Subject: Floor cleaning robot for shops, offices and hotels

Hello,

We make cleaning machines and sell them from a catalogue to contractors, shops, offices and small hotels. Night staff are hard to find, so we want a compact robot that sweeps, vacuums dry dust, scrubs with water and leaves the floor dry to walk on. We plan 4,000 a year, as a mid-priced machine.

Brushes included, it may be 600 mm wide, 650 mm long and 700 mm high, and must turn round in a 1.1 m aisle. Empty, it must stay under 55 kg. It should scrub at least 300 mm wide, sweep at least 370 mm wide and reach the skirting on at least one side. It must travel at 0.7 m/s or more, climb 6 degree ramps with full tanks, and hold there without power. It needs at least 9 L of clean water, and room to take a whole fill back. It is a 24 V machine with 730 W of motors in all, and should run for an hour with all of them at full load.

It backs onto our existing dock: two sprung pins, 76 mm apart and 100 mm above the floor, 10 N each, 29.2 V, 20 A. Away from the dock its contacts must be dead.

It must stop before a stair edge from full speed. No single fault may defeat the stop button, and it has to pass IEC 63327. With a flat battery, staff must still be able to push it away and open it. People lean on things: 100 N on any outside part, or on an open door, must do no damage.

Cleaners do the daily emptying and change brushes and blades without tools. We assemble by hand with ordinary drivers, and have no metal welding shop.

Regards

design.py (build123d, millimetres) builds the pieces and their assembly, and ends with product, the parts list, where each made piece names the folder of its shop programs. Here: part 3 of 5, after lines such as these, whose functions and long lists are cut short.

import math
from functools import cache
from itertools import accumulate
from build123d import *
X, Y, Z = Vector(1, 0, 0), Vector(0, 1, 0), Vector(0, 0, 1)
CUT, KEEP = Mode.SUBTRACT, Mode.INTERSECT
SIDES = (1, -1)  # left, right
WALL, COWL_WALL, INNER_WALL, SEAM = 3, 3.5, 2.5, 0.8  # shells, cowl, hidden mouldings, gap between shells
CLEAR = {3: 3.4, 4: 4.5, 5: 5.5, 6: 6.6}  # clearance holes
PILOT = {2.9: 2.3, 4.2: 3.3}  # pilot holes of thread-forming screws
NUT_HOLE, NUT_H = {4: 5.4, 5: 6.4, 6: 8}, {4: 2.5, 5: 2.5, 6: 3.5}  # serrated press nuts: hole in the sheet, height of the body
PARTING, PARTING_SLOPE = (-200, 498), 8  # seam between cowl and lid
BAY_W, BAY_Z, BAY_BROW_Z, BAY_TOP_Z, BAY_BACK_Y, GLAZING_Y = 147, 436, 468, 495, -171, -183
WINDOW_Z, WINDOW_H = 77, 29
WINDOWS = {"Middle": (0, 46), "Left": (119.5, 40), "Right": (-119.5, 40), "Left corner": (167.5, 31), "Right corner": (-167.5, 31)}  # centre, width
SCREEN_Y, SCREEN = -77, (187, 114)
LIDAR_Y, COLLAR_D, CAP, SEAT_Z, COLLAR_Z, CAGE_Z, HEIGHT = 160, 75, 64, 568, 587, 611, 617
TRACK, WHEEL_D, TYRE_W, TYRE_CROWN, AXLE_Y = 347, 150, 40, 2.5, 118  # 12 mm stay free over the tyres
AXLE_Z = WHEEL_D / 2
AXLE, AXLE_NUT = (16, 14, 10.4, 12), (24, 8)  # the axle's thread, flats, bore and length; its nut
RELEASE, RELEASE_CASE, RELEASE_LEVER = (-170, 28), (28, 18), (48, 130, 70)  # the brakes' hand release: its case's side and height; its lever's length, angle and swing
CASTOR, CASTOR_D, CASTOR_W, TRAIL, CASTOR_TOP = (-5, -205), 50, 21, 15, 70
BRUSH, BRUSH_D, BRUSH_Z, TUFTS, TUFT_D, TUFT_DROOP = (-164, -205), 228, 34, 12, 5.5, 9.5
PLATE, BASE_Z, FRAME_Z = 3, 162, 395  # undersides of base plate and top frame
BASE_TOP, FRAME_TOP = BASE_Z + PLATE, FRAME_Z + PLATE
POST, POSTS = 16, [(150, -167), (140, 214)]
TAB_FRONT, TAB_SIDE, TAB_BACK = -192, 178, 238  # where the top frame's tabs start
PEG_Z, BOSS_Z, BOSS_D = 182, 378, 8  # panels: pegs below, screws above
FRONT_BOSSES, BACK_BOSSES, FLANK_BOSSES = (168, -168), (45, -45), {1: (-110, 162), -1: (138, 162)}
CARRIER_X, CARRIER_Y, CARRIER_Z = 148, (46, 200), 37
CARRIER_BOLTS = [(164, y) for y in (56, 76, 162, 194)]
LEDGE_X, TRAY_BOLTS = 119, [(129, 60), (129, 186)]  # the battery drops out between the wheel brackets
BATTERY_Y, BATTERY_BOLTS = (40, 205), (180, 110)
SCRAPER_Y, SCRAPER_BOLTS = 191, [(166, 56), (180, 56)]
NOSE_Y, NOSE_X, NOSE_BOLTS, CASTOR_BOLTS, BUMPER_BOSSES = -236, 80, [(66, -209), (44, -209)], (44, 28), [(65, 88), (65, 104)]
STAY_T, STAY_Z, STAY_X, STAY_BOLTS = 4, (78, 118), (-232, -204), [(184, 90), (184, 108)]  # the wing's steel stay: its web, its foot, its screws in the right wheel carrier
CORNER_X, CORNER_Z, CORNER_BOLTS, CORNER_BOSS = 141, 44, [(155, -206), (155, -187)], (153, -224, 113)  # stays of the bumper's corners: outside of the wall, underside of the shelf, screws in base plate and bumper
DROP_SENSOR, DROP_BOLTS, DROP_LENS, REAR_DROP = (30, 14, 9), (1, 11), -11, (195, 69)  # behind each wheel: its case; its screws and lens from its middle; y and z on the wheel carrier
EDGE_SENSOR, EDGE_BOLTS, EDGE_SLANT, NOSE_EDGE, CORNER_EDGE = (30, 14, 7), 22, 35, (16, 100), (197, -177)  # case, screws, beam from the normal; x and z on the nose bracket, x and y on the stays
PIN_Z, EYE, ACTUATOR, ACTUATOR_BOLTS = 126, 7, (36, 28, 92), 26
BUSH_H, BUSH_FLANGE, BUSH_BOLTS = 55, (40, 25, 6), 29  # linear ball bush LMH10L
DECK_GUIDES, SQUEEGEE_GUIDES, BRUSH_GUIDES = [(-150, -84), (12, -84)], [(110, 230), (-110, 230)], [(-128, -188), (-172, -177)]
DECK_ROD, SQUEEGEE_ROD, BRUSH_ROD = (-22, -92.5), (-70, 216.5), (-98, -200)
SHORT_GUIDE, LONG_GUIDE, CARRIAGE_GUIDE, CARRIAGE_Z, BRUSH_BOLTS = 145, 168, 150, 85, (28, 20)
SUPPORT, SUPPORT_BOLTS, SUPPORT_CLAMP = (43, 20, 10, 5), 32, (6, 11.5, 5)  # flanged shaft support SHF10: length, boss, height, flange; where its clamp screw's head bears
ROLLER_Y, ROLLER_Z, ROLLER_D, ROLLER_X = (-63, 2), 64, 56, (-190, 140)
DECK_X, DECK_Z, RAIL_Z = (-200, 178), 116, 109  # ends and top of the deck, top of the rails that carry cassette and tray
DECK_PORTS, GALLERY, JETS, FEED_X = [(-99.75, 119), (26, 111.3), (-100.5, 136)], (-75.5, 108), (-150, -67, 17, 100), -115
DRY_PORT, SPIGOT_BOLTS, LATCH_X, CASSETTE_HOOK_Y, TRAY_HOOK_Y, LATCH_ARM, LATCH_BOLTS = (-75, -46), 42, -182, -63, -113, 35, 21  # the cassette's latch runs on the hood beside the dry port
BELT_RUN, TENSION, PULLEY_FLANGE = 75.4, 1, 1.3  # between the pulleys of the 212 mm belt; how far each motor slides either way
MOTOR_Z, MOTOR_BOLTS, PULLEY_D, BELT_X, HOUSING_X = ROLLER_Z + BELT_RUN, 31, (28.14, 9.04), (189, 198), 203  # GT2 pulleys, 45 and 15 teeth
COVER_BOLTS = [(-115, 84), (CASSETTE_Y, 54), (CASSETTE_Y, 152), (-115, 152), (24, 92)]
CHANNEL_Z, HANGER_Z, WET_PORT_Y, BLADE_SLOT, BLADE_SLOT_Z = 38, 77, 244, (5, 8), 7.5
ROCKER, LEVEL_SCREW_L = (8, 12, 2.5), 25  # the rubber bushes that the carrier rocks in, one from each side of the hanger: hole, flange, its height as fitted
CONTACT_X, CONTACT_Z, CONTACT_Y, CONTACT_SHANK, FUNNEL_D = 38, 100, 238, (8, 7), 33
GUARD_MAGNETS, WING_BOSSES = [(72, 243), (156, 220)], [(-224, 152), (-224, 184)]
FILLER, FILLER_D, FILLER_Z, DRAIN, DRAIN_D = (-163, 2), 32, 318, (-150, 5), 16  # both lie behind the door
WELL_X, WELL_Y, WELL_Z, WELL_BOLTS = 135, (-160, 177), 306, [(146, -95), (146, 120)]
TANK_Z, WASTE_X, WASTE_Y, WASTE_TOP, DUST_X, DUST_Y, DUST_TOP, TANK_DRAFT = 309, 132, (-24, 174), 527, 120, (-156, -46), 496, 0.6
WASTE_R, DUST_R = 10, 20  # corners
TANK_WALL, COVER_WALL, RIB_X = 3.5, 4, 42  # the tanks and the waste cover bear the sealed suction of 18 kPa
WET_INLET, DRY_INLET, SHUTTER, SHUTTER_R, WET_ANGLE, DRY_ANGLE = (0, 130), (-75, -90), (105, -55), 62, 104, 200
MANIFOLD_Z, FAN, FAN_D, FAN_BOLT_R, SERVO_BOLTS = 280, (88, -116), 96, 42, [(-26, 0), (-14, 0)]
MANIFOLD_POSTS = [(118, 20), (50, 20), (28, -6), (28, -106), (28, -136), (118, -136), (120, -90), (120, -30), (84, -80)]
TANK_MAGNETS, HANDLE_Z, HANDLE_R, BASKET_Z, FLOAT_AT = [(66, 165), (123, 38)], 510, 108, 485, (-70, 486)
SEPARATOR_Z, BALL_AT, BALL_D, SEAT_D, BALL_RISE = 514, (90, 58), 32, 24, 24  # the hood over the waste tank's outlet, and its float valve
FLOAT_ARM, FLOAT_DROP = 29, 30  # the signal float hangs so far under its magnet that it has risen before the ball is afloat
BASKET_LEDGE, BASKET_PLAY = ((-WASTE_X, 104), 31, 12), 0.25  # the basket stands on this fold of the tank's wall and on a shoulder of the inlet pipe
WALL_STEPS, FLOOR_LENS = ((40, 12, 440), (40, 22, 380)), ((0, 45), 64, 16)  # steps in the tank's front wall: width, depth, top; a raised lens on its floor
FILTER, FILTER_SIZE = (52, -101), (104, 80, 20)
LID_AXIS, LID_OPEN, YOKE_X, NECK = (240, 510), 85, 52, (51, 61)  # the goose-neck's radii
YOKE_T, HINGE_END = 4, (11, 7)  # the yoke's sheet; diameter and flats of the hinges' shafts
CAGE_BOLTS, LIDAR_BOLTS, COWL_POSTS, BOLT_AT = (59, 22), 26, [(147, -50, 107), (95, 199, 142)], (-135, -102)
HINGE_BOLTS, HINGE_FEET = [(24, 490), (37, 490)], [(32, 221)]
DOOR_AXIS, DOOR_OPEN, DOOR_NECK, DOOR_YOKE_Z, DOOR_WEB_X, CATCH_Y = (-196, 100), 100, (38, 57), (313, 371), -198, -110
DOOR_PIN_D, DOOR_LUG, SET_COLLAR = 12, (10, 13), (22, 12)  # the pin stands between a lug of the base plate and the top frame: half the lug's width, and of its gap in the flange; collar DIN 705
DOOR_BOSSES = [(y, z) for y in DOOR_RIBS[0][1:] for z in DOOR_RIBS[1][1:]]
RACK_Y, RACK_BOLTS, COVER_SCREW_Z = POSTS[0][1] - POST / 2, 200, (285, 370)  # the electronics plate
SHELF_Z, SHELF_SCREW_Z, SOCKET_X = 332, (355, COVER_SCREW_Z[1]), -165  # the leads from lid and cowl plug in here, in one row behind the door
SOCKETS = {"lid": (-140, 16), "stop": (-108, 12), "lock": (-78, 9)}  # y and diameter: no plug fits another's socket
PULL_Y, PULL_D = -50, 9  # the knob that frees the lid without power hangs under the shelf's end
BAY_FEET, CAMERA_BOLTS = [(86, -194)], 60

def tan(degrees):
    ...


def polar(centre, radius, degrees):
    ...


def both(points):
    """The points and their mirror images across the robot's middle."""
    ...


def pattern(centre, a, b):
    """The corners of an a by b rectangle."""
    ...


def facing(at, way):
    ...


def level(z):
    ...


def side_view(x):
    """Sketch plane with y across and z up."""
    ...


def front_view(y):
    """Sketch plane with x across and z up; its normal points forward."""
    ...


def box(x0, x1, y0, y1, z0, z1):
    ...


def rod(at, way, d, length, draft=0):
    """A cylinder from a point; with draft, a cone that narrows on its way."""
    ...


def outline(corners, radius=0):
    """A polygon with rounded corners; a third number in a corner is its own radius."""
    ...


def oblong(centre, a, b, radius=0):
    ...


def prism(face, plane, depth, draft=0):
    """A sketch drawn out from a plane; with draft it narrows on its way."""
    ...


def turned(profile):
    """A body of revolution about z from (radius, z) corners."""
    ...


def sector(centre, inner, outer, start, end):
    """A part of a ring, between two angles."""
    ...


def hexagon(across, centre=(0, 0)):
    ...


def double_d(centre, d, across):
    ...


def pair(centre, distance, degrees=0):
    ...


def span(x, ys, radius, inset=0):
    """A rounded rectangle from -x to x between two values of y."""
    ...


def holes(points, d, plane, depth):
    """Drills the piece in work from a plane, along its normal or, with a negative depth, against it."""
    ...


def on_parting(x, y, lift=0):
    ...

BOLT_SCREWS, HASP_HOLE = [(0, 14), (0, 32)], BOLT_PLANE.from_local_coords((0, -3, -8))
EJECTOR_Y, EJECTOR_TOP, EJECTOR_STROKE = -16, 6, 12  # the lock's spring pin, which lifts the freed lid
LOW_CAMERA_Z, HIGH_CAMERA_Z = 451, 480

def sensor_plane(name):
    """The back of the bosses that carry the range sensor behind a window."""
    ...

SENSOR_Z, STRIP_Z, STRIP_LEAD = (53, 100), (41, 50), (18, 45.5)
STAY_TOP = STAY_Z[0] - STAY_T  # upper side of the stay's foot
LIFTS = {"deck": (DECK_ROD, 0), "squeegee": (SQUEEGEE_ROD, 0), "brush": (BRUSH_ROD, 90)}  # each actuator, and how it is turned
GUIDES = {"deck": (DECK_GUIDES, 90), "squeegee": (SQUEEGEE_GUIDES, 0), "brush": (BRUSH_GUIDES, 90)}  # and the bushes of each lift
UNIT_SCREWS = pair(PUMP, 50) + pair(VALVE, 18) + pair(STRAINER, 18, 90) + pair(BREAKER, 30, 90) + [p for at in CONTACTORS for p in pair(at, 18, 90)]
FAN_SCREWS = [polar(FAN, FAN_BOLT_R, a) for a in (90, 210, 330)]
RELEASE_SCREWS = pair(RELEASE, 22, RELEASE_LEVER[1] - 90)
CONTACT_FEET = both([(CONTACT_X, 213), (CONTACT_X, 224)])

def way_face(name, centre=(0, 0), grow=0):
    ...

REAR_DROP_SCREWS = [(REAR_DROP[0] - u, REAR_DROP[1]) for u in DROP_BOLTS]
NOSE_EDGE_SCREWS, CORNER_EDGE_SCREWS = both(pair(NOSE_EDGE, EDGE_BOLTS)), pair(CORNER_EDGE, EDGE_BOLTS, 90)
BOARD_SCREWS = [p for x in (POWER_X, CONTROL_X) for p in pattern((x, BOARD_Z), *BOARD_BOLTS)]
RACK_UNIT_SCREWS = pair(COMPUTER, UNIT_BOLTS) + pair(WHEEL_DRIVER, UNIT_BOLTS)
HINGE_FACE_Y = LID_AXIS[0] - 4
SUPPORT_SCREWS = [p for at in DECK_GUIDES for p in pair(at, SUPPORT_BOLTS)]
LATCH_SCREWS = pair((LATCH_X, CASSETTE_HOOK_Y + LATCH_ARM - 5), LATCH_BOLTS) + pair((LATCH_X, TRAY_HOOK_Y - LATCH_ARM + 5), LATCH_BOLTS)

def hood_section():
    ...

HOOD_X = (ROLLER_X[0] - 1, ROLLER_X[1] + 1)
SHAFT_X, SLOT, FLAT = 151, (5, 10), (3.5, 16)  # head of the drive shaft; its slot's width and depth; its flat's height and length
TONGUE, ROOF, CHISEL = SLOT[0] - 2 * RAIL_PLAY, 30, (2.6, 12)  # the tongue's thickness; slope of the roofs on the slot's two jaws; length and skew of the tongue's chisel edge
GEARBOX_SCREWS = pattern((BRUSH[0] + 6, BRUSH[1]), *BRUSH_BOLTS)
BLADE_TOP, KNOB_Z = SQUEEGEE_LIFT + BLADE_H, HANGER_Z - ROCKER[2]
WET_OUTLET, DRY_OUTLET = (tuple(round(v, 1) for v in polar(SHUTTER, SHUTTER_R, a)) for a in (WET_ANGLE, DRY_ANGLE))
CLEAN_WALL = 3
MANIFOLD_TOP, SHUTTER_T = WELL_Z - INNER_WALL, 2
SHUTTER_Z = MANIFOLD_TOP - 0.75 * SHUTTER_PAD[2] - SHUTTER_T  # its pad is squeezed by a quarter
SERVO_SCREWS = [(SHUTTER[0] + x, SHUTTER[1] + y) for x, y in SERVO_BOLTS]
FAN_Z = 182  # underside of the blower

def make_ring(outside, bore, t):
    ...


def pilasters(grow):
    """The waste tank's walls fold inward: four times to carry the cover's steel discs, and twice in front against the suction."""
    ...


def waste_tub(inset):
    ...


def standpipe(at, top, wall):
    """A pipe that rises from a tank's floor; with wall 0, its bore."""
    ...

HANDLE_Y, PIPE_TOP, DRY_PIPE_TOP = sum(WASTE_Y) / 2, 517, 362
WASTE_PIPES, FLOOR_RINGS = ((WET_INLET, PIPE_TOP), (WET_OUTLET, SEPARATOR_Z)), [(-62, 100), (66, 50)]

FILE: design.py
def make_waste_tank(drilled=True):
    with BuildPart() as tank:
        add([waste_tub(0), prism(span(WASTE_X, WASTE_Y, WASTE_R, -4), level(WASTE_TOP), -INNER_WALL)])
        add(waste_tub(TANK_WALL), mode=CUT)
        add([prism(oblong((side * RIB_X, HANDLE_Y + 6), 2.4, WASTE_Y[1] - WASTE_Y[0] - 20), level(TANK_Z + 1), 22, 0.6) for side in SIDES])  # stiffen the floor
        add([standpipe(*pipe, 2) for pipe in WASTE_PIPES])
        add(standpipe(WET_INLET, PIPE_TOP, TANK_WALL) & box(-50, 50, 0, 200, 0, BASKET_Z))  # the basket's shoulder
        (x, y), length, width = FLOOR_LENS
        add(prism(outline([(x - length / 2, y, 2), (x, y - 0.7 * width, 60), (x + length / 2, y, 2), (x, y + 0.7 * width, 60)]), level(TANK_Z + TANK_WALL), 1.2, 45))
        add([Pos(*p, TANK_Z + TANK_WALL) * turned([(11, 0), (16, 0), (14.5, 1.5), (12.5, 1.5)]) for p in FLOOR_RINGS])
        add(prism(outline([(-24, WASTE_Y[1]), (24, WASTE_Y[1]), (15, WASTE_Y[1] + 9, 3), (-15, WASTE_Y[1] + 9, 3)]), level(WASTE_TOP), -INNER_WALL))  # tab on the rim
        add([prism(oblong((side * (WASTE_X + 7), HANDLE_Y + 12.1), 10, 8, 1), level(WASTE_TOP), -INNER_WALL) for side in SIDES])  # stop the handle at both ends
        add([rod((*p, WASTE_TOP - 2), -Z, 7.5, 11, 1) for p in both(TANK_MAGNETS)])
        add([standpipe(*pipe, 0) for pipe in WASTE_PIPES], mode=CUT)
        holes(both(TANK_MAGNETS), PILOT[4.2], level(WASTE_TOP), -11)
        if drilled:
            holes([(HANDLE_Y, HANDLE_Z)], CLEAR[5], side_view(-140), 280)
            holes([FLOAT_AT], 12, front_view(WASTE_Y[0] - 2), -7)
    return tank.part


def finger_pockets(ys, top, inset):
    return [prism(oblong((0, sum(ys) / 2 + side * 14), 74 - 1.9 * inset, 24 - 1.9 * inset, 8 - inset), level(top + 3 + inset), -12, 3) for side in SIDES]


def make_tank_cover(x, ys, corner, top, wall, magnets=(), gaps=()):
    """A flat cover with a rim round its gasket, two finger pockets, and a lip that holds the tank's walls apart."""
    under = top + 3
    lip = prism(span(x, ys, corner, TANK_WALL + 0.3), level(under), -8, 1) - prism(span(x, ys, corner, TANK_WALL + 2.5), level(under), -8, -1)
    with BuildPart() as cover:
        add(prism(span(x, ys, corner, -4), level(top), 3 + wall, 1))
        add(prism(span(x, ys, corner, -2), level(top), 3), mode=CUT)
        add(finger_pockets(ys, top, 0))
        add(finger_pockets(ys, top, wall), mode=CUT)
        add((lip - [prism(gap, level(under), -8, -1) for gap in gaps] if gaps else lip).solids())
        if magnets:
            holes(magnets, 12.1, level(under), 2)
    return cover.part


def make_waste_cover():
    return make_tank_cover(WASTE_X, WASTE_Y, WASTE_R, WASTE_TOP, COVER_WALL, both(TANK_MAGNETS), pilasters(TANK_WALL + 1))


def make_dust_cover():
    return make_tank_cover(DUST_X, DUST_Y, DUST_R, DUST_TOP, INNER_WALL)


def make_gasket(x, ys, corner):
    with BuildPart() as gasket:
        add(prism(span(x, ys, corner, -1.8), level(0), 4))
        add(prism(span(x, ys, corner, 1.4), level(0), 4), mode=CUT)
    return gasket.part


def make_waste_gasket():
    return make_gasket(WASTE_X, WASTE_Y, WASTE_R)


def make_dust_gasket():
    return make_gasket(DUST_X, DUST_Y, DUST_R)


HANDLE_X, HANDLE_REST, HEEL_Z = WASTE_X + 4.7, -6, 15.25  # inside of its arms; its heels hold it 6 degrees up, where fingers reach it


def handle_bar(inset, z0, z1):
    """The handle about its pivots, lying level toward the front."""
    def u(grow):
        x, y = HANDLE_X + 4 + grow, -HANDLE_R - 4 - grow
        return prism(outline([(x, 9 + grow * (grow < 0) * -3 - inset * (grow > 0)), (-x, 9 + grow * (grow < 0) * -3 - inset * (grow > 0)), (-x, y, 12 + grow), (x, y, 12 + grow)]), level(z0), z1 - z0, math.copysign(1, grow))
    return u(4 - inset) - u(inset - 4)


def make_handle(drilled=True):
    with BuildPart() as handle:
        add(handle_bar(0, -8, 8))
        add(handle_bar(2.4, -8, 5.6), mode=CUT)
        add([prism(oblong((side * (HANDLE_X + 6.3), 9.5), 3.2, 9), level(-8), HEEL_Z + 8, 1) for side in SIDES])
        if drilled:
            holes([(0, 0)], 6.2, side_view(-150), 300)
    return handle.part


BASKET_PLAN, BASKET_RIM, BAFFLE_X = [(-120, 152, 1, -1), (-120, 54, 1, 1), (-81, 54, -1, 1), (-81, 102, -1, 1), (28, 102, -1, 1), (28, 152, -1, -1)], WASTE_TOP - 6, -70


def basket_plan(inset):
    return outline([(x + i * inset, y + j * inset, 5 + (inset if k == 3 else -inset)) for k, (x, y, i, j) in enumerate(BASKET_PLAN)])


def basket_tub(inset):
    return prism(basket_plan(inset), level(WASTE_TOP), BASKET_Z + inset - WASTE_TOP, 2)


def low_rim():
    """The basket's open end; round the inlet its wall goes up to the cover, and sends the spray over the sieve."""
    return prism(outline([(-130, BASKET_RIM), (BAFFLE_X - 1, BASKET_RIM), (BAFFLE_X, WASTE_TOP), (-130, WASTE_TOP)]), front_view(160), 120)


def make_basket():
    mesh = [(x, y) for x in range(-111, -88, 7) for y in range(63, 145, 7)] + [(x, y) for x in range(-83, -26, 7) for y in range(112, 145, 7)]
    with BuildPart() as basket:
        add(basket_tub(0))
        add([basket_tub(2), low_rim()], mode=CUT)
        add(rod((*WET_INLET, BASKET_Z), Z, 34, 14, 0.5))
        add(standpipe(WET_INLET, PIPE_TOP, 2 + BASKET_PLAY), mode=CUT)  # slips over the inlet pipe
        holes(mesh, 3.5, level(BASKET_Z), 2)
    return basket.part


def make_basket_seal():
    with BuildPart() as seal:
        add(prism(basket_plan(0), level(0), 4))
        add([prism(basket_plan(4), level(0), 4), box(-130, BAFFLE_X, 40, 160, 0, 4)], mode=CUT)
    return seal.part


def separator_plan(inset):
    return oblong((WET_OUTLET[0], (WET_OUTLET[1] + BALL_AT[1]) / 2), 38 - 2 * inset, BALL_AT[1] - WET_OUTLET[1] + 38 - 2 * inset, 18 - inset)


def separator_tub(inset):
    return prism(separator_plan(inset), level(WASTE_TOP), SEPARATOR_Z + inset - WASTE_TOP, 1)


def make_separator():
    """Shuts the outlet pipe in under the cover: air enters only from below, through the seat of the float ball."""
    with BuildPart() as separator:
        add(separator_tub(0))
        add(separator_tub(2), mode=CUT)
        add([rod((*WET_OUTLET, SEPARATOR_Z), -Z, 33.7, 12, 1), rod((*BALL_AT, SEPARATOR_Z), -Z, 36, 6, 1)])
        add([rod((*WET_OUTLET, SEPARATOR_Z), -Z, 28.92, 12, -0.6), rod((*BALL_AT, SEPARATOR_Z), -Z, BALL_D + 0.8, 6, -0.6)], mode=CUT)  # the first pushes onto the pipe's taper
        holes([WET_OUTLET], 25, level(SEPARATOR_Z), 2)
        holes([BALL_AT], SEAT_D, level(SEPARATOR_Z), 2)
    return separator.part


def make_separator_seal():
    with BuildPart() as seal:
        add(prism(separator_plan(0), level(0), 4))
        add(prism(separator_plan(4), level(0), 4), mode=CUT)
    return seal.part


def dust_tub(inset):
    return prism(span(DUST_X, DUST_Y, DUST_R, inset), level(DUST_TOP), TANK_Z + inset - DUST_TOP, TANK_DRAFT)


DUST_FLOOR = TANK_Z + TANK_WALL
FILTER_Z = DUST_FLOOR + 6


def filter_wall(grow, z0, z1, draft):
    return prism(oblong(FILTER, FILTER_SIZE[0] + 2 * grow, FILTER_SIZE[1] + 2 * grow, 3 + grow), level(z0), z1 - z0, draft)


def make_dust_tank():
    with BuildPart() as tank:
        add([dust_tub(0), prism(span(DUST_X, DUST_Y, DUST_R, -4), level(DUST_TOP), -INNER_WALL)])
        add(dust_tub(TANK_WALL), mode=CUT)
        add(filter_wall(2.4, DUST_FLOOR, FILTER_Z + FILTER_SIZE[2], 0.6) - filter_wall(0, DUST_FLOOR, FILTER_Z + FILTER_SIZE[2], -0.6))
        add([prism(oblong((FILTER[0] + x, FILTER[1]), 1.6, FILTER_SIZE[1] - 16), level(DUST_FLOOR), FILTER_Z - DUST_FLOOR, 1) for x in (-36, 36)])
        add(standpipe(DRY_INLET, DRY_PIPE_TOP, 2))
        add(standpipe(DRY_INLET, DRY_PIPE_TOP, 0), mode=CUT)
        holes([DRY_OUTLET], 25, level(TANK_Z), TANK_WALL)
    return tank.part


def make_filter_cover():
    top = FILTER_Z + FILTER_SIZE[2]
    with BuildPart() as cover:
        add(filter_wall(4.3, top - 8, top + 2, 0.6))
        add(filter_wall(2.2, top - 8, top, 0.6), mode=CUT)
        add([prism(oblong((FILTER[0] + i * 25, FILTER[1] + j * 19), 22, 35, 2), level(top), 2) for i in (-1.5, -0.5, 0.5, 1.5) for j in SIDES], mode=CUT)
    return cover.part


# ---------------------------------------------------------------- springs

SPRING_D, SPRING_WIRE = 16, 1.6
DECK_COIL, LIGHT_SPRING, LEVEL_COIL = (16, 1.5), (13, 1), (7.2, 0.8)  # outside and wire: deck, side brush, levelling screw
DECK_SPRING, SQUEEGEE_SPRING, BRUSH_SPRING = BASE_Z - DECK_Z - SUPPORT[2], BASE_Z - HANGER_Z - PLATE, BASE_Z - CARRIAGE_Z - PLATE  # fitted lengths, tools lifted
LEVEL_SPRING = BLADE_TOP + INNER_WALL + LEVEL_SCREW_L - HANGER_Z - PLATE


def make_deck_spring():
    return make_ring(DECK_COIL[0], DECK_COIL[0] - 2 * DECK_COIL[1], DECK_SPRING)


def make_squeegee_spring():
    return make_ring(SPRING_D, SPRING_D - 2 * SPRING_WIRE, SQUEEGEE_SPRING)


def make_brush_spring():
    return make_ring(LIGHT_SPRING[0], LIGHT_SPRING[0] - 2 * LIGHT_SPRING[1], BRUSH_SPRING)


def make_levelling_spring():
    return make_ring(LEVEL_COIL[0], LEVEL_COIL[0] - 2 * LEVEL_COIL[1], LEVEL_SPRING)


# ---------------------------------------------------------------- standard parts

PITCH = {3: 0.5, 4: 0.7, 5: 0.8, 6: 1, 16: 1.5, 22: 1.5, 4.2: -1.9}
THREADS = {}  # of the bought units, by piece


def thread(name, male, d, at, way, length):
    THREADS.setdefault(name, []).append({"male": male, "d": d, "pitch": PITCH[d], "from": list(Vector(at)), "to": list(Vector(at) + Vector(way) * length)})


def tapped(name, points, d, plane, depth):
    """Tapped holes in the bought unit in work."""
    holes(points, d, plane, depth)
    for p in points:
        thread(name, False, d, plane.from_local_coords(p), plane.z_dir, depth)


def stud(name, d, at, way, length):
    add(rod(at, way, d, length))
    thread(name, True, d, at, way, length)


@cache
def make_screw(kind):
    standard, size = kind.split()
    d, length = map(float, size.lstrip("M").split("x"))
    r = d / 2
    head, height = {"ISO4762": ({3: 2.75, 4: 3.5, 5: 4.25, 6: 5}.get(d), d), "ISO7380": (0.95 * d, 0.55 * d), "TAPPING": (0.95 * d, 0.83 * d)}[standard]
    crown = [(head, 0.9 * height), (0.9 * head, height)] if standard == "ISO4762" else [(head, 0.2 * height), (0.85 * head, 0.5 * height), (0.45 * head, height)]
    tip = [(0.2 * r, -length), (r, 0.8 * d - length)] if standard == "TAPPING" else [(0.8 * r, -length), (r, 0.12 * d - length)]
    with BuildPart() as screw:
        add(turned([(0, -length), *tip, (r, 0), (head, 0), *crown, (0, height)]))
        add(prism(hexagon(0.6 * d), level(height), -0.55 * height), mode=CUT)
    return screw.part


def make_nut(d, across, height):
    with BuildPart() as nut:
        add(prism(hexagon(across), level(0), height))
        holes([(0, 0)], d, level(0), height)
    return nut.part


def make_shoulder_screw(name, shoulder, length):
    with BuildPart() as screw:
        add(turned([(0, 0), (3, 0), (3, shoulder), (5, shoulder), (5, shoulder + 4.5), (0, shoulder + 4.5)]))
        stud(name, 5, (0, 0, 0), -Z, length)
        add(prism(hexagon(3), level(shoulder + 4.5), -2.5), mode=CUT)
    return screw.part


def make_spacer(name, d, length, tail):
    with BuildPart() as spacer:
        add(prism(hexagon(d + 3), level(0), length))
        stud(name, d, (0, 0, 0), -Z, tail)
        tapped(name, [(0, 0)], d, level(length), -10)
    return spacer.part


def make_stud_disc(name, d, height, screw, length):
    with BuildPart() as part:
        add(rod((0, 0, 0), Z, d, height))
        stud(name, screw, (0, 0, 0), -Z, length)
    return part.part


def make_press_nut(d):
    with BuildPart() as nut:
        add([rod((0, 0, 0), Z, NUT_HOLE[d] + 2.5, NUT_H[d]), rod((0, 0, 0), -Z, NUT_HOLE[d] + 0.04, PLATE)])
        tapped(f"Press nut M{d}", [(0, 0)], d, level(-PLATE), PLATE + NUT_H[d])
    return nut.part


def make_lining(name, t=PLATE):
    """A rubber channel round the edge of a cable way, in a sheet from z = 0 to t."""
    with BuildPart() as lining:
        add([prism(way_face(name), level(0), t), prism(way_face(name, grow=2), level(t), 1), prism(way_face(name, grow=1), level(0), -1)])
        add(prism(way_face(name, grow=-1.2), level(-1), t + 2), mode=CUT)
    return lining.part


def make_clip(d):
    """Hangs under z = 0, for a cable or hose along x."""
    middle = -3 - d / 2
    with BuildPart() as clip:
        add([prism(oblong((0, 0), d + 8, d + 4, 2), level(0), -2), prism(oblong((0, middle + 0.5), d + 3, d + 4, 3), side_view(-3), 6)])
        add([rod((-4, 0, middle), X, d, 8), box(-4, 4, -d / 3, d / 3, middle - d, middle)], mode=CUT)
    return clip.part


def make_guide(name, length, tail=0):
    with BuildPart() as shaft:
        add(turned([(0, 0), (5, 0), (5, length - 0.6), (4.4, length), (0, length)]))
        if tail:
            stud(name, 6, (0, 0, 0), -Z, tail)
        tapped(name, [(0, 0)], 5, level(length), -12)
    return shaft.part


def make_shaft_support():
    """Its slit boss is drawn shut on the shaft by a screw across it."""
    (length, d, height, t), (x, y, z) = SUPPORT, SUPPORT_CLAMP
    with BuildPart() as support:
        add([prism(oblong((0, 0), length, 12, 5.5), level(0), t), rod((0, 0, 0), Z, d, height), box(-x, x, 0, y + 4, 0, height)])
        add([rod((0, 0, 0), Z, 10.02, height), box(-0.5, 0.5, 0, y + 4, 0, height), rod((0, y, z), X, CLEAR[4], x)], mode=CUT)
        holes(pair((0, 0), SUPPORT_BOLTS), CLEAR[5], level(0), t)
        tapped("Shaft support", [(y, z)], 4, side_view(-x), x - 0.5)
    return support.part


def make_set_collar():
    outside, height = SET_COLLAR
    with BuildPart() as collar:
        add(make_ring(outside, DOOR_PIN_D + 0.04, height))
        tapped("Set collar", [(0, height / 2)], 6, front_view(-DOOR_PIN_D / 2 + 1), outside / 2 - DOOR_PIN_D / 2 + 1)
    return collar.part


def make_bush():
    with BuildPart() as bush:
        add([prism(oblong((0, 0), *BUSH_FLANGE[:2], 12), level(0), BUSH_FLANGE[2]), rod((0, 0, 0), Z, 19, BUSH_H)])
        add(turned([(0, 0), (5.6, 0), (5.03, 0.6), (5.03, BUSH_H - 0.6), (5.6, BUSH_H), (0, BUSH_H)]), mode=CUT)
        holes(pair((0, 0), BUSH_BOLTS), CLEAR[4], level(0), BUSH_FLANGE[2])
    return bush.part


def make_unit(name, size, bolts, d=4, extras=()):
    """A bought unit in a plain case that stands on z = 0, with tapped holes underneath."""
    with BuildPart() as unit:
        add([prism(oblong((0, 0), *size[:2], min(*size[:2], 16) / 4), level(0), size[2]), *extras])
        tapped(name, bolts, d, level(0), 2 * d)
    return unit.part


def make_actuator():
    with BuildPart() as case:
        add(make_unit("Lift actuator", ACTUATOR, pair((0, 0), ACTUATOR_BOLTS)))
        holes([(0, 0)], 10.1, level(0), 72)
    return case.part


def make_actuator_rod():
    pin = PIN_Z - BASE_TOP
    with BuildPart() as ram:
        add(rod((0, 0, 70), -Z, 10, 55 - pin))
        add(prism(oblong((0, pin + 5), 13, 23, 4), front_view(EYE / 2), EYE))
        holes([(0, pin)], CLEAR[5], front_view(EYE / 2), EYE)
    return ram.part


HUB_GAP = (TRACK - TYRE_W) / 2 - CARRIER_X  # from the carrier's wall to the wheel


def make_hub_stator():
    d, flats, bore, length = AXLE
    with BuildPart() as stator:
        add(turned([(0, 0), (10, 0), (10, HUB_GAP + 7), (54, HUB_GAP + 7), (54, HUB_GAP + 24), (10, HUB_GAP + 24), (10, HUB_GAP + 37), (0, HUB_GAP + 37)]))
        add(prism(double_d((0, 0), d, flats), level(0), -length))
        thread("Hub stator", True, d, (0, 0, 0), -Z, length)
        holes([(0, 0)], bore, level(-length), length + 10)  # for the motor's lead and the brake's release cable
    return stator.part


def make_wheel_brake():
    """Inside the hub, on the axle: its springs clamp the rotor's disc whenever its coil is dead and its release cable slack"""
    return make_ring(90, 20, 9)


def make_release_case():
    """Hangs under z = 0. The drum of the two cables, its detent past centre and the switch lie inside."""
    side, height = RELEASE_CASE
    bolts = [(x - RELEASE[0], y - RELEASE[1]) for x, y in RELEASE_SCREWS]
    with BuildPart() as case:
        add(prism(oblong((0, 0), side, side, 3), level(0), -height))
        holes([(0, 0)], 8.1, level(-height), height - 3)
        holes(bolts, CLEAR[4], level(0), -6)
        holes(bolts, 7.6, level(-6), 6 - height)
    return case.part


def make_release_lever():
    """Swung out, it stands in the door's way, so the robot can't be closed with its brakes free."""
    length, top = RELEASE_LEVER[0], -RELEASE_CASE[1] - 0.2
    with BuildPart() as lever:
        add([rod((0, 0, top), Z, 8, RELEASE_CASE[1] - 3), rod((0, 0, top), -Z, 13, 7), prism(oblong((length / 2 + 2, 0), length + 4, 8, 3.5), level(top), -7)])
    return lever.part


def make_hub_rotor():
    with BuildPart() as rotor:
        add(turned([(10.05, 0), (64, 0), (64, TYRE_W), (0, TYRE_W), (0, 37.1), (10.05, 37.1), (10.05, 33.1), (16, 33.1), (18, 36), (55, 36), (55, 4), (18, 4), (16, 6.9), (10.05, 6.9)]))
    return rotor.part


def make_tyre():
    shoulder = AXLE_Z - TYRE_CROWN
    with BuildPart() as tyre:
        with BuildSketch(Plane.XZ):
            with BuildLine():
                Polyline((shoulder, 0), (64, 0), (64, TYRE_W), (shoulder, TYRE_W))
                ThreePointArc((shoulder, TYRE_W), (AXLE_Z, TYRE_W / 2), (shoulder, 0))
            make_face()
            fillet(vertices().group_by(Axis.X)[-1], 3)
        revolve(axis=Axis.Z)
    return tyre.part


def make_castor_plate():
    with BuildPart() as plate:
        add([prism(oblong((0, 0), 58, 42, 6), level(CASTOR_TOP), -7), rod((0, 0, CASTOR_TOP), -Z, 34, 10)])
        holes([(0, 0)], 20.1, level(CASTOR_TOP - 10), 8)
        tapped("Castor plate", pattern((0, 0), *CASTOR_BOLTS), 5, level(CASTOR_TOP), -7)
    return plate.part


def make_castor_fork():
    inner, crown = CASTOR_W + 0.8, CASTOR_D + 3
    with BuildPart() as fork:
        add([rod((0, 0, crown), Z, 20, CASTOR_TOP - 2.1 - crown), prism(oblong((0, 2), 52, 40, 6), level(crown), CASTOR_TOP - 10.1 - crown)])
        add([box(-33, 33, -18, -11.5, 27, crown), rod((-26, TRAIL, CASTOR_D / 2), X, 8, 52)])
        for side in SIDES:
            add(prism(outline([(-16, crown + 1), (-16, 22), (TRAIL + 8, 17, 6), (TRAIL + 3, crown + 1)]), side_view(side * inner), side * 4))
            add(prism(outline([(side * x, z) for x, z in ((inner, 28), (33, 28), (33, 24), (28, 21), (28, 12), (inner + 2, 12), (inner, 18))]), front_view(-9), 9))
            add([rod((side * 28, -13.5, 16), X * side, 5, 4), rod((side * 30.5, -13.5, 16), X * side, 9, 6.5)])  # outrigger roller
    return fork.part


def make_castor_wheel():
    with BuildPart() as wheel:
        add(turned([(4.04, 0), (CASTOR_D / 2, 0, 5), (CASTOR_D / 2, CASTOR_W, 5), (4.04, CASTOR_W)]))
    return wheel.part


def make_brush_motor():
    with BuildPart() as motor:
        add([prism(oblong((7, 0), 46, 32, 3), level(CARRIAGE_Z), -24), rod((30, 0, CARRIAGE_Z - 16), X, 24, 34)])
        holes([(0, 0)], 10.1, level(CARRIAGE_Z - 24), 18)
        tapped("Brush gearmotor", [(x - BRUSH[0], y - BRUSH[1]) for x, y in GEARBOX_SCREWS], 3, level(CARRIAGE_Z), -7)
    return motor.part


def make_brush_shaft():
    with BuildPart() as shaft:
        add([rod((0, 0, CARRIAGE_Z - 6.1), -Z, 10, 20), prism(hexagon(8), level(BRUSH_Z + 3), 23)])
    return shaft.part


def tufts(start, d, length, draft=0):
    ways = [Vector(*polar((0, 0), 1, 4 + 360 * k / TUFTS), -tan(TUFT_DROOP)) for k in range(TUFTS)]
    return [rod(Z * BRUSH_Z + way * start, way, d, length, draft) for way in ways]


@cache
def make_bristles():
    with BuildPart() as bristles:
        add([rod((0, 0, BRUSH_Z - 6), Z, 28, 6.5), *tufts(12, TUFT_D - 1.5, BRUSH_D / 2 - 11, -0.42)])
    return bristles.part


BRUSH_MAGNET = 12  # moulded in under the hexagon socket


def make_brush_hub():
    boot = make_brush_boot()
    with BuildPart() as hub:
        add([turned([(0, 25), (24, 25), (23, 35, 8), (13, 44, 3), (0, 44)]), *tufts(20, 7.5, 11)])
        add([Rot(0, 0, 4 + 360 * k / TUFTS) * prism(outline([(14, 33), (29, 31), (29, 34), (14, 43)]), front_view(0.8), 1.6) for k in range(TUFTS)])  # a rib over each tuft
        add([make_bristles(), boot, prism(hexagon(8.15), level(BRUSH_Z + 3), 10), rod((0, 0, BRUSH_Z + 1), Z, BRUSH_MAGNET, 2)], mode=CUT)
    return hub.part


def make_brush_boot():
    """Its foot sits in a groove of the hub, so that the brush is pulled off by it."""
    with BuildPart() as boot:
        add(turned([(6, 40), (10, 40), (10, 42), (8, 42), (8, 44), (11, 44), (10, 48), (13, 51), (11, 54), (14, 58), (6, 58)]))
    return boot.part


def make_roller():
    """Along z, which is the robot's x. The tongue at its end is the drive dog.
    The point of its skew chisel edge lands on a roof of the drive shaft, slides down it, and so turns the roller until the tongue drops into the slot."""
    (start, end), (bevel, skew) = ROLLER_X, CHISEL
    chisel = prism(outline([(-TONGUE / 2, -14), (TONGUE / 2, -14), (TONGUE / 2, -bevel), (0, 0), (-TONGUE / 2, -bevel)]), side_view(-12), 14)
    with BuildPart() as roller:
        with BuildSketch(level(start)):
            Circle(15)
            with PolarLocations(ROLLER_D / 4, 12):
                Rectangle(ROLLER_D / 2 - 0.1, 3.5)
        extrude(amount=end - start)
        add([rod((0, 0, start - 1), Z, 11, end - start + 2), rod((0, 0, start - 8), Z, 8, SHAFT_X - start + 7)])
        add(box(-3.4, 3.4, -3, 3, SHAFT_X - 1, SHAFT_X + SLOT[1]) & Pos(3.4, 0, SHAFT_X + SLOT[1] - 0.5) * Rot(0, -skew, 0) * chisel)
    return roller.part


def make_roller_motor():
    with BuildPart() as motor:
        add([prism(oblong((0, 0), 42, 42, 6), level(0), -82), rod((0, 0, 0), Z, 22, 2)])
        holes([(0, 0)], 5.05, level(2), -72)
        tapped("Roller motor", pattern((0, 0), MOTOR_BOLTS, MOTOR_BOLTS), 3, level(0), -7)
    return motor.part


MOTOR_FLAT = 2


def make_motor_shaft():
    with BuildPart() as shaft:
        add(rod((0, 0, -69), Z, 5, 89))
        add(box(-3, 3, MOTOR_FLAT, 3, 5, 20), mode=CUT)
    return shaft.part


def make_pulley(d, bore, flat, hub, outer_flange=False):
    """With a D bore; from the drive housing's inner face outward."""
    start, end = (x - DECK_X[1] - PLATE for x in BELT_X)
    with BuildPart() as pulley:
        add(turned([(bore / 2, hub), (5.2, hub), (5.2, start - 1), (d / 2 + PULLEY_FLANGE, start - 1), (d / 2 + PULLEY_FLANGE, start), (d / 2, start), (d / 2, end), (bore / 2, end)]))
        add(box(-2.5, 2.5, flat + 0.05, flat + 1, hub + 1.1, end))
        if outer_flange:
            add(turned([(bore / 2, end), (d / 2 + PULLEY_FLANGE, end), (d / 2 + PULLEY_FLANGE, end + 1), (bore / 2, end + 1)]))
    return pulley.part


def make_belt():
    def loop(grow):
        (big, small), run = (d / 2 + grow for d in PULLEY_D), MOTOR_Z - ROLLER_Z
        lean = math.degrees(math.asin((big - small) / run))
        low, high = ([polar(c, r, a) for a in (lean, apex, 180 - lean)] for c, r, apex in (((0, 0), big, 270), ((0, run), small, 90)))
        return Face(Wire([Edge.make_three_point_arc(*low), Edge.make_line(low[2], high[2]), Edge.make_three_point_arc(*high[::-1]), Edge.make_line(high[0], low[0])]))
    with BuildPart() as belt:
        extrude(loop(1.3) - loop(0), amount=BELT_X[1] - BELT_X[0] - 0.4, dir=Z)
    return belt.part


LATCH_TILT = 6


def make_latch_base():
    with BuildPart() as base:
        add([box(24, 55, -6.5, 6.5, 0, 1), box(24, 42, -6.5, 6.5, 0, 10), prism(oblong((LATCH_ARM - 5, 0), 9, 29, 4), level(0), 2)])
        add([box(20, 60, -4.2, 4.2, 1, 11), rod((LATCH_ARM, -7, 6), Y, 3.1, 14)], mode=CUT)
        holes(pair((LATCH_ARM - 5, 0), LATCH_BOLTS, 90), CLEAR[3], level(0), 2)
    return base.part


def make_latch_rocker(hand):
    with BuildPart() as rocker:
        add(prism(outline([(-3, 3), (24, 3), (24, 1), (27, 1), (27, 3), (55, 3.1), (55, 12, 1), (45, 12, 1), (43, 9), (-3, 8, 2)]), front_view(4), 8))
        add([rod((0, 0, 4), -Z, 5, 10.5), rod((LATCH_ARM, -6.5, 6), Y, 3, 13)])
        add(prism(outline([(-hand, -6.6), (3 * hand, -6.6), (3 * hand, -3.4)]), side_view(-3), 6), mode=CUT)  # ramp, on the door's side
    return rocker.part


BOLT_STROKE = 8


def make_bolt_case():
    ejector = (0, EJECTOR_Y, 0)
    with BuildPart() as case:
        add([box(-9, 9, 6, 40, -16, 0), box(-5, 5, 6, 14, -24, -16), box(-5, 5, EJECTOR_Y, 14, -24, -18), rod(ejector, -Z, 11, 40)])
        add([rod((0, 6, -8), Y, 6.1, 32), rod((0, 19, -8), Y, 7.1, 2 + BOLT_STROKE)], mode=CUT)
        add([rod(ejector, -Z, 5.1, 10), rod((0, EJECTOR_Y, -8), -Z, 8.1, EJECTOR_STROKE + 4)], mode=CUT)
        tapped("Lid lock", BOLT_SCREWS, 3, level(0), -4.2)
    return case.part


def make_bolt():
    with BuildPart() as bolt:
        add([rod((0, -4, -8), Y, 6, 32), rod((0, 19, -8), Y, 7, 2)])
        add(prism(outline([(-4, -10.4), (1.2, -5), (-4, -5)]), side_view(-4), 8), mode=CUT)  # lead-in, wider than the hasp's foot
    return bolt.part


def make_pull_sleeve():
    """Snapped into the shelf; it anchors the sheath of the lid bolt's release cable."""
    with BuildPart() as sleeve:
        add(make_push_in(PULL_D, PLATE, [(6, 0), (6, 3)], 14))
        add([rod((0, 0, 3), -Z, 3.1, 14), rod((0, 0, -1), -Z, 4.6, BOLT_STROKE + 2)], mode=CUT)
    return sleeve.part


def make_pull_knob():
    collar = -1 - BOLT_STROKE
    with BuildPart() as knob:
        add(turned([(0, collar - 2), (2.2, collar - 2), (2.2, collar), (1.5, collar), (1.5, 3.1), (3, 3.1), (3, 11), (8, 13, 1), (8, 18, 2), (0, 18)]))
    return knob.part


def make_line_socket(name):
    """With its plug."""
    d = SOCKETS[name][1]
    return make_push_in(d, PLATE, [(d / 2 + 1.5, 0), (d / 2 + 1.5, 3), (d / 2, 3), (d / 2, 12)], 12)


def make_ejector():
    collar = -8 - EJECTOR_STROKE
    with BuildPart() as pin:
        add(Pos(0, EJECTOR_Y) * turned([(0, collar - 3), (4, collar - 3), (4, collar), (2.5, collar), (2.5, EJECTOR_TOP, 1.5), (0, EJECTOR_TOP)]))
    return pin.part


def make_hinge(side):
    """The fixed part of a friction hinge, about its axis, with two stop dogs."""
    name, face = ("Right hinge", "Left hinge")[side > 0], HINGE_FACE_Y - LID_AXIS[0]
    with BuildPart() as hinge:
        add([rod((side * 17, 0, 0), X * side, 14, 26), box(side * 17, side * 43, face, face + 7, -26, 0)])
        for start in (170 - LID_OPEN - 15, 190):
            add([prism(sector((0, 0), r, 10, start, start + 15), side_view(side * 39), side * length) for r, length in ((6, 4), (7.3, 8))])
        holes([(0, 0)], 8, side_view(side * 43), -side * 24)
        tapped(name, [(side * x, z - LID_AXIS[1]) for x, z in HINGE_BOLTS], 4, front_view(face), -7)
    return hinge.part


def make_hinge_shaft():
    shoulder = YOKE_X - YOKE_T
    with BuildPart() as shaft:
        add([rod((0, 0, 20), Z, 8, 24), rod((0, 0, 43.1), Z, 14, shoulder - 43.1), prism(sector((0, 0), 6, 10, 170, 190), level(43.1), 4), prism(double_d((0, 0), *HINGE_END), level(shoulder), YOKE_T - 0.2)])
        tapped("Hinge shaft", [(0, 0)], 4, level(YOKE_X - 0.2), -10)
    return shaft.part


def make_lidar():
    top = CAGE_Z - SEAT_Z
    with BuildPart() as lidar:
        add(turned([(0, 0), (20.5, 0), (20.5, 21), (19, 22), (19, top - 3), (19.5, top - 3), (19.5, top - 0.5), (0, top - 0.5)]))
        tapped("Lidar", pair((0, 0), LIDAR_BOLTS), 3, level(0), 7)
    return lidar.part


def make_panel_button(name, head, flutes=0):
    """A switch for a 22 mm panel hole."""
    with BuildPart() as button:
        add(turned([(0, 0), *head, (0, head[-1][1])]))
        stud(name, 22, (0, 0, 0), -Z, 24)
        if flutes:
            holes([polar((0, 0), max(c[0] for c in head) + 1.8, 360 * k / flutes) for k in range(flutes)], 5, level(1), 9)
    return button.part


def make_panel_nut():
    with BuildPart() as nut:
        add(rod((0, 0, 0), Z, 28, 4))
        tapped("Panel nut", [(0, 0)], 22, level(0), 4)
    return nut.part


def make_screen():
    with BuildPart() as screen:
        add([prism(oblong((0, 0), *SCREEN, 3), level(0), -1.5), prism(oblong((0, 0), SCREEN[0] - 14, SCREEN[1] - 14, 3), level(0), -6)])
    return screen.part


def make_range_sensor():
    with BuildPart() as sensor:
        add([prism(oblong((0, WINDOW_Z), 18, 56, 3), front_view(2), 2), prism(oblong((0, WINDOW_Z), 16, 22, 3), front_view(0), 6)])
        holes([(0, z) for z in SENSOR_Z], CLEAR[3], front_view(2), 2)
    return sensor.part


def make_drop_sensor():
    """Screwed flat on a wall at z = 0, with y up; it looks down."""
    length, height, t = DROP_SENSOR
    with BuildPart() as sensor:
        add([prism(oblong((0, 0), length, height, 1.5), level(0), t), rod((DROP_LENS, -height / 2, t / 2), -Y, 6, 1)])
        holes([(u, 0) for u in DROP_BOLTS], CLEAR[3], level(0), t)
    return sensor.part

def make_edge_sensor():
    """Screwed flat on a wall at z = 0; it looks out of its face, aslant toward -y."""
    length, height, t = EDGE_SENSOR
    with BuildPart() as sensor:
        add(prism(oblong((0, 0), length, height, 1.5), level(0), t))
        add(rod((0, 1.5, t - 2.5), (0, -tan(EDGE_SLANT), 1), 6, 8), mode=CUT)
        holes(pair((0, 0), EDGE_BOLTS), CLEAR[3], level(0), t)
    return sensor.part


def on_wall(point, way, along):
    """Places a drop sensor whose screws lie toward along; its case is alike on both sides."""
    way, along = Vector(way), Vector(along)
    upright = along.cross(Z).dot(way) > 0
    return Plane(Vector(point) + way * (0 if upright else DROP_SENSOR[2]), x_dir=along, z_dir=way if upright else -way).location


def make_lug():
    with BuildPart() as lug:
        add([rod((0, 0, 0), Z, 12, 1), box(-2.5, 2.5, 0, 12, 0, 1), rod((0, 9, 2.8), Y, 5.6, 9)])
        holes([(0, 0)], 5.3, level(0), 1)
    return lug.part


def make_servo():
    with BuildPart() as servo:
        add(prism(oblong((-10, 0), 40, 20, 2), level(0), -36))
        holes([(0, 0)], 10.1, level(0), -10)
        tapped("Air servo", SERVO_BOLTS, 3, level(0), -7)
    return servo.part


def make_servo_output():
    top = SHUTTER_Z - MANIFOLD_Z
    with BuildPart() as output:
        add([rod((0, 0, top), -Z, 10, top + 9.9), prism(double_d((0, 0), 6, 4.5), level(top), SHUTTER_T - 0.2)])
        tapped("Air servo output", [(0, 0)], 3, level(top + SHUTTER_T - 0.2), -8)
    return output.part


def make_blower():
    top = MANIFOLD_Z - 4 - FAN_Z
    with BuildPart() as blower:
        add(turned([(0, 0), (FAN_D / 2, 0, 2), (FAN_D / 2, top - 6, 5), (30, top), (17, top), (17, top - 12), (0, top - 12)]))
    return blower.part


def make_dust_bag():
    def bag(inset):
        return prism(span(DUST_X - 7, (DUST_Y[0] + 7, DUST_Y[1] - 7), 16, inset), level(348 + inset), DUST_TOP - 361 - 2 * inset)
    with BuildPart() as dust_bag:
        add([bag(0), rod((*DRY_INLET, 345), Z, 50, 4)])
        add([bag(1), rod((*DRY_INLET, 345), Z, 28.4, 5)], mode=CUT)
    return dust_bag.part


def make_filter():
    with BuildPart() as hepa:
        add(filter_wall(-1, FILTER_Z, FILTER_Z + FILTER_SIZE[2], 0))
        add([prism(oblong((FILTER[0] + x, FILTER[1]), 3, FILTER_SIZE[1] - 10), level(FILTER_Z + 3), 20) for x in range(-42, 43, 7)], mode=CUT)  # pleats
    return hepa.part


def make_filter_seal():
    with BuildPart() as seal:
        add(filter_wall(0.6, FILTER_Z, FILTER_Z + 8, 0))
        add(filter_wall(-1, FILTER_Z, FILTER_Z + 8, 0), mode=CUT)
    return seal.part


FLOAT_SWING = 25


def make_float_stem():
    """Pushed into the tank's wall along z until its barb snaps over; the float's arm swings between two dogs."""
    behind = -TANK_WALL - 0.2
    with BuildPart() as stem:
        add(turned([(0, behind - 2), (5.7, behind - 2), (6.7, behind), (6.15, behind), (6.15, 0), (10.5, 0), (10.5, 3), (2, 3), (2, 11.2), (4, 11.2), (4, 12.7), (0, 12.7)]))
        add([prism(sector((0, 0), 6, 10, a, a + 20), level(3), 7) for a in (-32, 12 + FLOAT_SWING)])
    return stem.part


def make_float():
    with BuildPart() as float_:
        add([rod((0, 0, 3.2), Z, 10, 7.8), prism(sector((0, 0), 4, 14, -12, 12), level(3.2), 7.8), box(13, FLOAT_ARM, -2.8, 2.8, 3.2, 11)])
        add([box(FLOAT_ARM - 2.8, FLOAT_ARM + 2.8, -FLOAT_DROP, 2.8, 3.2, 11), rod((FLOAT_ARM, -FLOAT_DROP, 1), Z, 30, 13)])
        holes([(0, 0)], 4.2, level(3), 9)
    return float_.part


BALL_Z = SEPARATOR_Z - round(math.sqrt(BALL_D ** 2 - SEAT_D ** 2) / 2, 1) - BALL_RISE  # its centre, at rest


def make_ball_cage():
    """Spin-welded onto the separator's spigot; about the centre of the resting ball."""
    top, floor, inside = SEPARATOR_Z - BALL_Z, -BALL_D / 2, BALL_D / 2 + 0.4
    with BuildPart() as cage:
        add(turned([(0, floor - 2), (20, floor - 2), (20, top), (17.97, top), (17.86, top - 6.2), (inside, top - 6.2), (inside, floor), (0, floor)]))
        add([prism(sector((0, 0), 8, 21, a + 10, a + 80), level(floor - 2), top - floor - 7) for a in range(0, 360, 90)], mode=CUT)
    return cage.part


def make_push_in(d, wall, head, tail):
    """A soft fitting whose barb snaps through a hole in a wall under z = 0. head: its corners over the wall; tail: how far it reaches through."""
    r = d / 2
    return turned([(0, -tail), (r - 0.4, -tail), (r - 0.4, -wall - 3), (r + 0.7, -wall - 0.2), (r + 0.1, -wall - 0.2), (r + 0.1, 0), *head, (0, head[-1][1])])


def make_filler_cap():
    with BuildPart() as cap:
        add([make_push_in(FILLER_D, CLEAN_WALL, [(20, 0), (20, 4, 1)], 8), prism(oblong((0, 0), 4, 34, 1.5), level(4), 16)])  # with a fin to pull it by
        holes([(0, 0)], FILLER_D - 4, level(-8), 9)
    return cap.part


def make_drain_tap():
    with BuildPart() as tap:
        add([make_push_in(DRAIN_D, CLEAN_WALL, [(10.5, 0), (10.5, 22, 2)], 6.5), prism(oblong((0, 0), 20, 3, 1), level(22), 8)])
        holes([(0, 0)], 10, level(-6.5), 22)
    return tap.part


def make_blade_button():
    with BuildPart() as button:
        add(turned([(0, -9), (2, -9), (3.05, -6), (3.05, -5.1), (2.5, -5.1), (2.5, -INNER_WALL), (3.5, -INNER_WALL), (3.5, 0), (5.5, 0), (5.5, 7), (3.5, 7), (3.5, 10), (0, 10)]))
    return button.part


def make_elbow():
    with BuildPart() as elbow:
        add(turned([(0, 0), (4.5, 0), (4.5, 5), (2.5, 5), (2.5, 14), (0, 14)]))
        stud("Water inlet", 5, (0, 0, 0), -Z, 4.5)
        holes([(0, 0)], 2.5, level(-4.5), 18.5)
    return elbow.part


def make_knurled_screw(name, d, height, neck, length, size=5):
    with BuildPart() as screw:
        add([rod((0, 0, 0), Z, 2 * size - 1, neck), prism(outline([polar((0, 0), d / 2 - 0.8 * (k % 2), 15 * k) for k in range(24)]), level(neck), height)])
        stud(name, size, (0, 0, 0), -Z, length)
    return screw.part


# ---------------------------------------------------------------- fastenings: screw, body, and the planes that the heads bear on

def heads(points, plane, way=1):
    return [facing(plane.from_local_coords(p), plane.z_dir * way) for p in points]


GUIDE_TOPS = {"deck": [(*p, DECK_Z + SHORT_GUIDE) for p in DECK_GUIDES], "brush carriage": [(*p, CARRIAGE_Z + PLATE + CARRIAGE_GUIDE) for p in BRUSH_GUIDES],
              "squeegee": [(*p, HANGER_Z + PLATE + LONG_GUIDE) for p in SQUEEGEE_GUIDES]}
BASE_UP, BASE_DOWN = level(BASE_TOP), level(BASE_Z)
# Machine screws and plain nuts go in with medium-strength threadlocker, the gallery plugs and the servo's screws with thread sealant.
SCREWS = {
    "carrier": ("ISO4762 M5x8", "frame", heads(both(CARRIER_BOLTS), level(BASE_Z - PLATE), -1)),
    "left scraper": ("ISO7380 M4x6", "frame", heads(SCRAPER_BOLTS, side_view(CARRIER_X + 2))),
    "right scraper": ("ISO7380 M4x6", "frame", heads(SCRAPER_BOLTS, side_view(-CARRIER_X - 2), -1)),
    "battery": ("ISO7380 M6x12", "frame", heads(pattern((0, sum(BATTERY_Y) / 2), *BATTERY_BOLTS), level(CARRIER_Z), -1)),
    "battery tray": ("ISO7380 M6x10", "frame", heads(both(TRAY_BOLTS), level(CARRIER_Z), -1)),
    **{f"{name} bushes": ("ISO4762 M4x12", "frame", heads([p for at in points for p in pair(at, BUSH_BOLTS, turn)], BASE_UP.offset(BUSH_FLANGE[2]))) for name, (points, turn) in GUIDES.items()},
    **{f"{name} drop sensor": ("ISO4762 M3x12", "frame", heads(REAR_DROP_SCREWS, side_view(side * (CARRIER_X - PLATE - DROP_SENSOR[2])), -side)) for name, side in (("left", 1), ("right", -1))},
    "nose edge sensors": ("ISO7380 M3x10", "frame", heads(NOSE_EDGE_SCREWS, front_view(NOSE_Y - EDGE_SENSOR[2]))),
    **{f"{name} edge sensor": ("ISO7380 M3x10", "frame", heads([(side * x, y) for x, y in CORNER_EDGE_SCREWS], level(CORNER_Z - EDGE_SENSOR[2]), -1)) for name, side in (("left", 1), ("right", -1))},
    "brake release": ("ISO4762 M4x12", "frame", heads(RELEASE_SCREWS, BASE_DOWN.offset(-6), -1)),
    "units": ("ISO7380 M4x8", "frame", heads(UNIT_SCREWS, BASE_DOWN, -1)),
    **{f"{name} actuator": ("ISO7380 M4x8", "frame", heads(pair(at, ACTUATOR_BOLTS, turn), BASE_DOWN, -1)) for name, (at, turn) in LIFTS.items()},
    "fan casing": ("ISO7380 M4x8", "frame", heads(FAN_SCREWS, level(BASE_TOP + INNER_WALL))),
    "post feet": ("ISO7380 M6x16", "frame", heads(both(POSTS) + [DOOR_AXIS], BASE_DOWN, -1)),
    "post heads": ("ISO7380 M6x16", "frame", heads(both(POSTS) + [DOOR_AXIS], level(FRAME_TOP))),
    "cowl posts": ("ISO7380 M6x16", "frame", heads([p[:2] for p in both(COWL_POSTS)], level(FRAME_Z), -1)),
    "well": ("ISO7380 M4x8", "frame", heads(both(WELL_BOLTS), level(FRAME_TOP + INNER_WALL))),
    "castor": ("ISO4762 M5x8", "frame", heads(pattern(CASTOR, *CASTOR_BOLTS), level(CASTOR_TOP + PLATE))),
    "nose": ("ISO4762 M5x8", "frame", heads(both(NOSE_BOLTS), BASE_UP)),
    "corner stays": ("ISO4762 M5x10", "frame", heads(both(CORNER_BOLTS), BASE_UP)),
    "bumper corners": ("TAPPING 4.2x13", "frame", heads(both([CORNER_BOSS[::2]]), front_view(CORNER_BOSS[1] + STAY_T), -1)),
    "bumper": ("TAPPING 4.2x13", "frame", heads(both(BUMPER_BOSSES), front_view(NOSE_Y + PLATE), -1)),
    "sensors": ("TAPPING 2.9x9.5", "frame", [facing((x, y + 2, z), Y) for x, y in map(sensor_plane, WINDOWS) for z in SENSOR_Z]),
    "contacts": ("ISO4762 M5x12", "frame", heads(both([(CONTACT_X, CONTACT_Z)]), front_view(CONTACT_Y - 5))),
    "contact brackets": ("ISO7380 M4x6", "frame", heads(CONTACT_FEET, level(BASE_Z - 2), -1)),
    "wing stay": ("ISO4762 M5x10", "frame", heads(STAY_BOLTS, side_view(PLATE - CARRIER_X + STAY_T))),
    "wing": ("ISO4762 M4x8", "frame", heads(WING_BOSSES, level(STAY_TOP + INNER_WALL))),
    "shelf": ("ISO7380 M4x10", "frame", heads([(-POSTS[0][0], z) for z in SHELF_SCREW_Z], front_view(POSTS[0][1] + POST / 2 + PLATE), -1)),
    "manifold": ("TAPPING 2.9x9.5", "frame", heads(MANIFOLD_POSTS, level(WELL_Z))),
    "boards": ("ISO4762 M3x6", "frame", heads(BOARD_SCREWS, front_view(RACK_Y - 8 - 1.6))),
    "rack units": ("ISO7380 M4x8", "frame", heads(RACK_UNIT_SCREWS, front_view(RACK_Y), -1)),
    "rack": ("ISO7380 M4x10", "frame", heads(both([(POSTS[0][0], RACK_BOLTS)]), front_view(RACK_Y - 2))),
    "splash cover": ("ISO7380 M4x10", "frame", heads(both([(POSTS[0][0], z) for z in COVER_SCREW_Z]), front_view(RACK_Y - 4))),
    "front panel": ("TAPPING 4.2x13", "frame", heads([(x, BOSS_Z) for x in FRONT_BOSSES], front_view(TAB_FRONT - PLATE), -1)),
    "back panel": ("TAPPING 4.2x13", "frame", heads([(x, BOSS_Z) for x in BACK_BOSSES], front_view(TAB_BACK + PLATE))),
    "left panel": ("TAPPING 4.2x13", "frame", heads([(y, BOSS_Z) for y in FLANK_BOSSES[1]], side_view(TAB_SIDE + PLATE), -1)),
    "right panel": ("TAPPING 4.2x13", "frame", heads([(y, BOSS_Z) for y in FLANK_BOSSES[-1]], side_view(-TAB_SIDE - PLATE))),
    "door": ("TAPPING 4.2x13", "door", heads(DOOR_BOSSES, side_view(DOOR_WEB_X + YOKE_T))),
    "servo": ("ISO4762 M3x8", "frame", heads(SERVO_SCREWS, level(MANIFOLD_Z + INNER_WALL))),
    "shutter": ("ISO7380 M3x6", "shutter", heads([SHUTTER], level(SHUTTER_Z + SHUTTER_T + 0.5))),
    "cameras": ("ISO4762 M3x8", "frame", heads([p for z in (LOW_CAMERA_Z, HIGH_CAMERA_Z) for p in pair((0, z), CAMERA_BOLTS)], front_view(BAY_BACK_Y + INNER_WALL + 2), -1)),
    "bay bracket": ("ISO7380 M4x6", "frame", heads(both(BAY_FEET), level(FRAME_TOP + 2))),
    "hinges": ("ISO7380 M4x8", "frame", heads(both(HINGE_BOLTS), front_view(HINGE_FACE_Y - PLATE))),
    "hinge bracket": ("ISO7380 M4x8", "frame", heads(both(HINGE_FEET), level(FRAME_TOP + PLATE))),
    "left yoke arm": ("ISO7380 M4x8", "lid", heads([LID_AXIS], side_view(YOKE_X + 1))),
    "right yoke arm": ("ISO7380 M4x8", "lid", heads([LID_AXIS], side_view(-YOKE_X - 1), -1)),
    "lid lock": ("ISO4762 M3x6", "frame", heads(BOLT_SCREWS, on_parting(*BOLT_AT, -WALL).offset(WALL * math.cos(math.radians(PARTING_SLOPE))))),
    "cowl": ("ISO7380 M5x12", "frame", [facing((x, y, FRAME_TOP + h + INNER_WALL), Z) for x, y, h in both(COWL_POSTS)]),
    "lidar": ("ISO4762 M3x8", "lid", heads(pair((0, LIDAR_Y), LIDAR_BOLTS), level(SEAT_Z - WALL), -1)),
    "cage": ("ISO7380 M3x25", "lid", heads(pattern((0, LIDAR_Y), *CAGE_BOLTS), level(COLLAR_Z))),
    "drive housing": ("TAPPING 4.2x16", "deck", heads(DECK_PORTS, side_view(DECK_X[1] + PLATE))),
    "shaft supports": ("ISO4762 M5x14", "deck", heads(SUPPORT_SCREWS, level(DECK_Z + SUPPORT[3]))),
    **{f"shaft clamp {k}": ("ISO4762 M4x12", "deck", [facing(Vector(*p, DECK_Z) + Vector(SUPPORT_CLAMP), X)]) for k, p in enumerate(DECK_GUIDES, 1)},
    "roller motors": ("ISO4762 M3x8", "deck", heads([p for y in ROLLER_Y for p in pattern((y, MOTOR_Z), MOTOR_BOLTS, MOTOR_BOLTS)], side_view(DECK_X[1] + PLATE))),
    "front pulley": ("ISO7380 M4x8", "front drive", heads([(ROLLER_Y[0], ROLLER_Z)], side_view(BELT_X[1] + 0.8))),
    "rear pulley": ("ISO7380 M4x8", "rear drive", heads([(ROLLER_Y[1], ROLLER_Z)], side_view(BELT_X[1] + 0.8))),
    "drive cover": ("TAPPING 2.9x9.5", "deck", heads(COVER_BOLTS, side_view(HOUSING_X + 1.5))),
    "spigot": ("ISO4762 M3x6", "deck", heads(pair(DRY_PORT, SPIGOT_BOLTS), level(DECK_Z + 2.5))),
    "latches": ("ISO4762 M3x6", "deck", heads(LATCH_SCREWS, level(DECK_Z + 2))),
    "left end plate": ("TAPPING 4.2x16", "cassette", heads(hood_section()[1], side_view(HOOD_X[1] + PLATE))),
    "deck rod": ("ISO4762 M5x14", "deck", [facing((DECK_ROD[0], DECK_ROD[1] + EYE / 2, PIN_Z), Y)]),
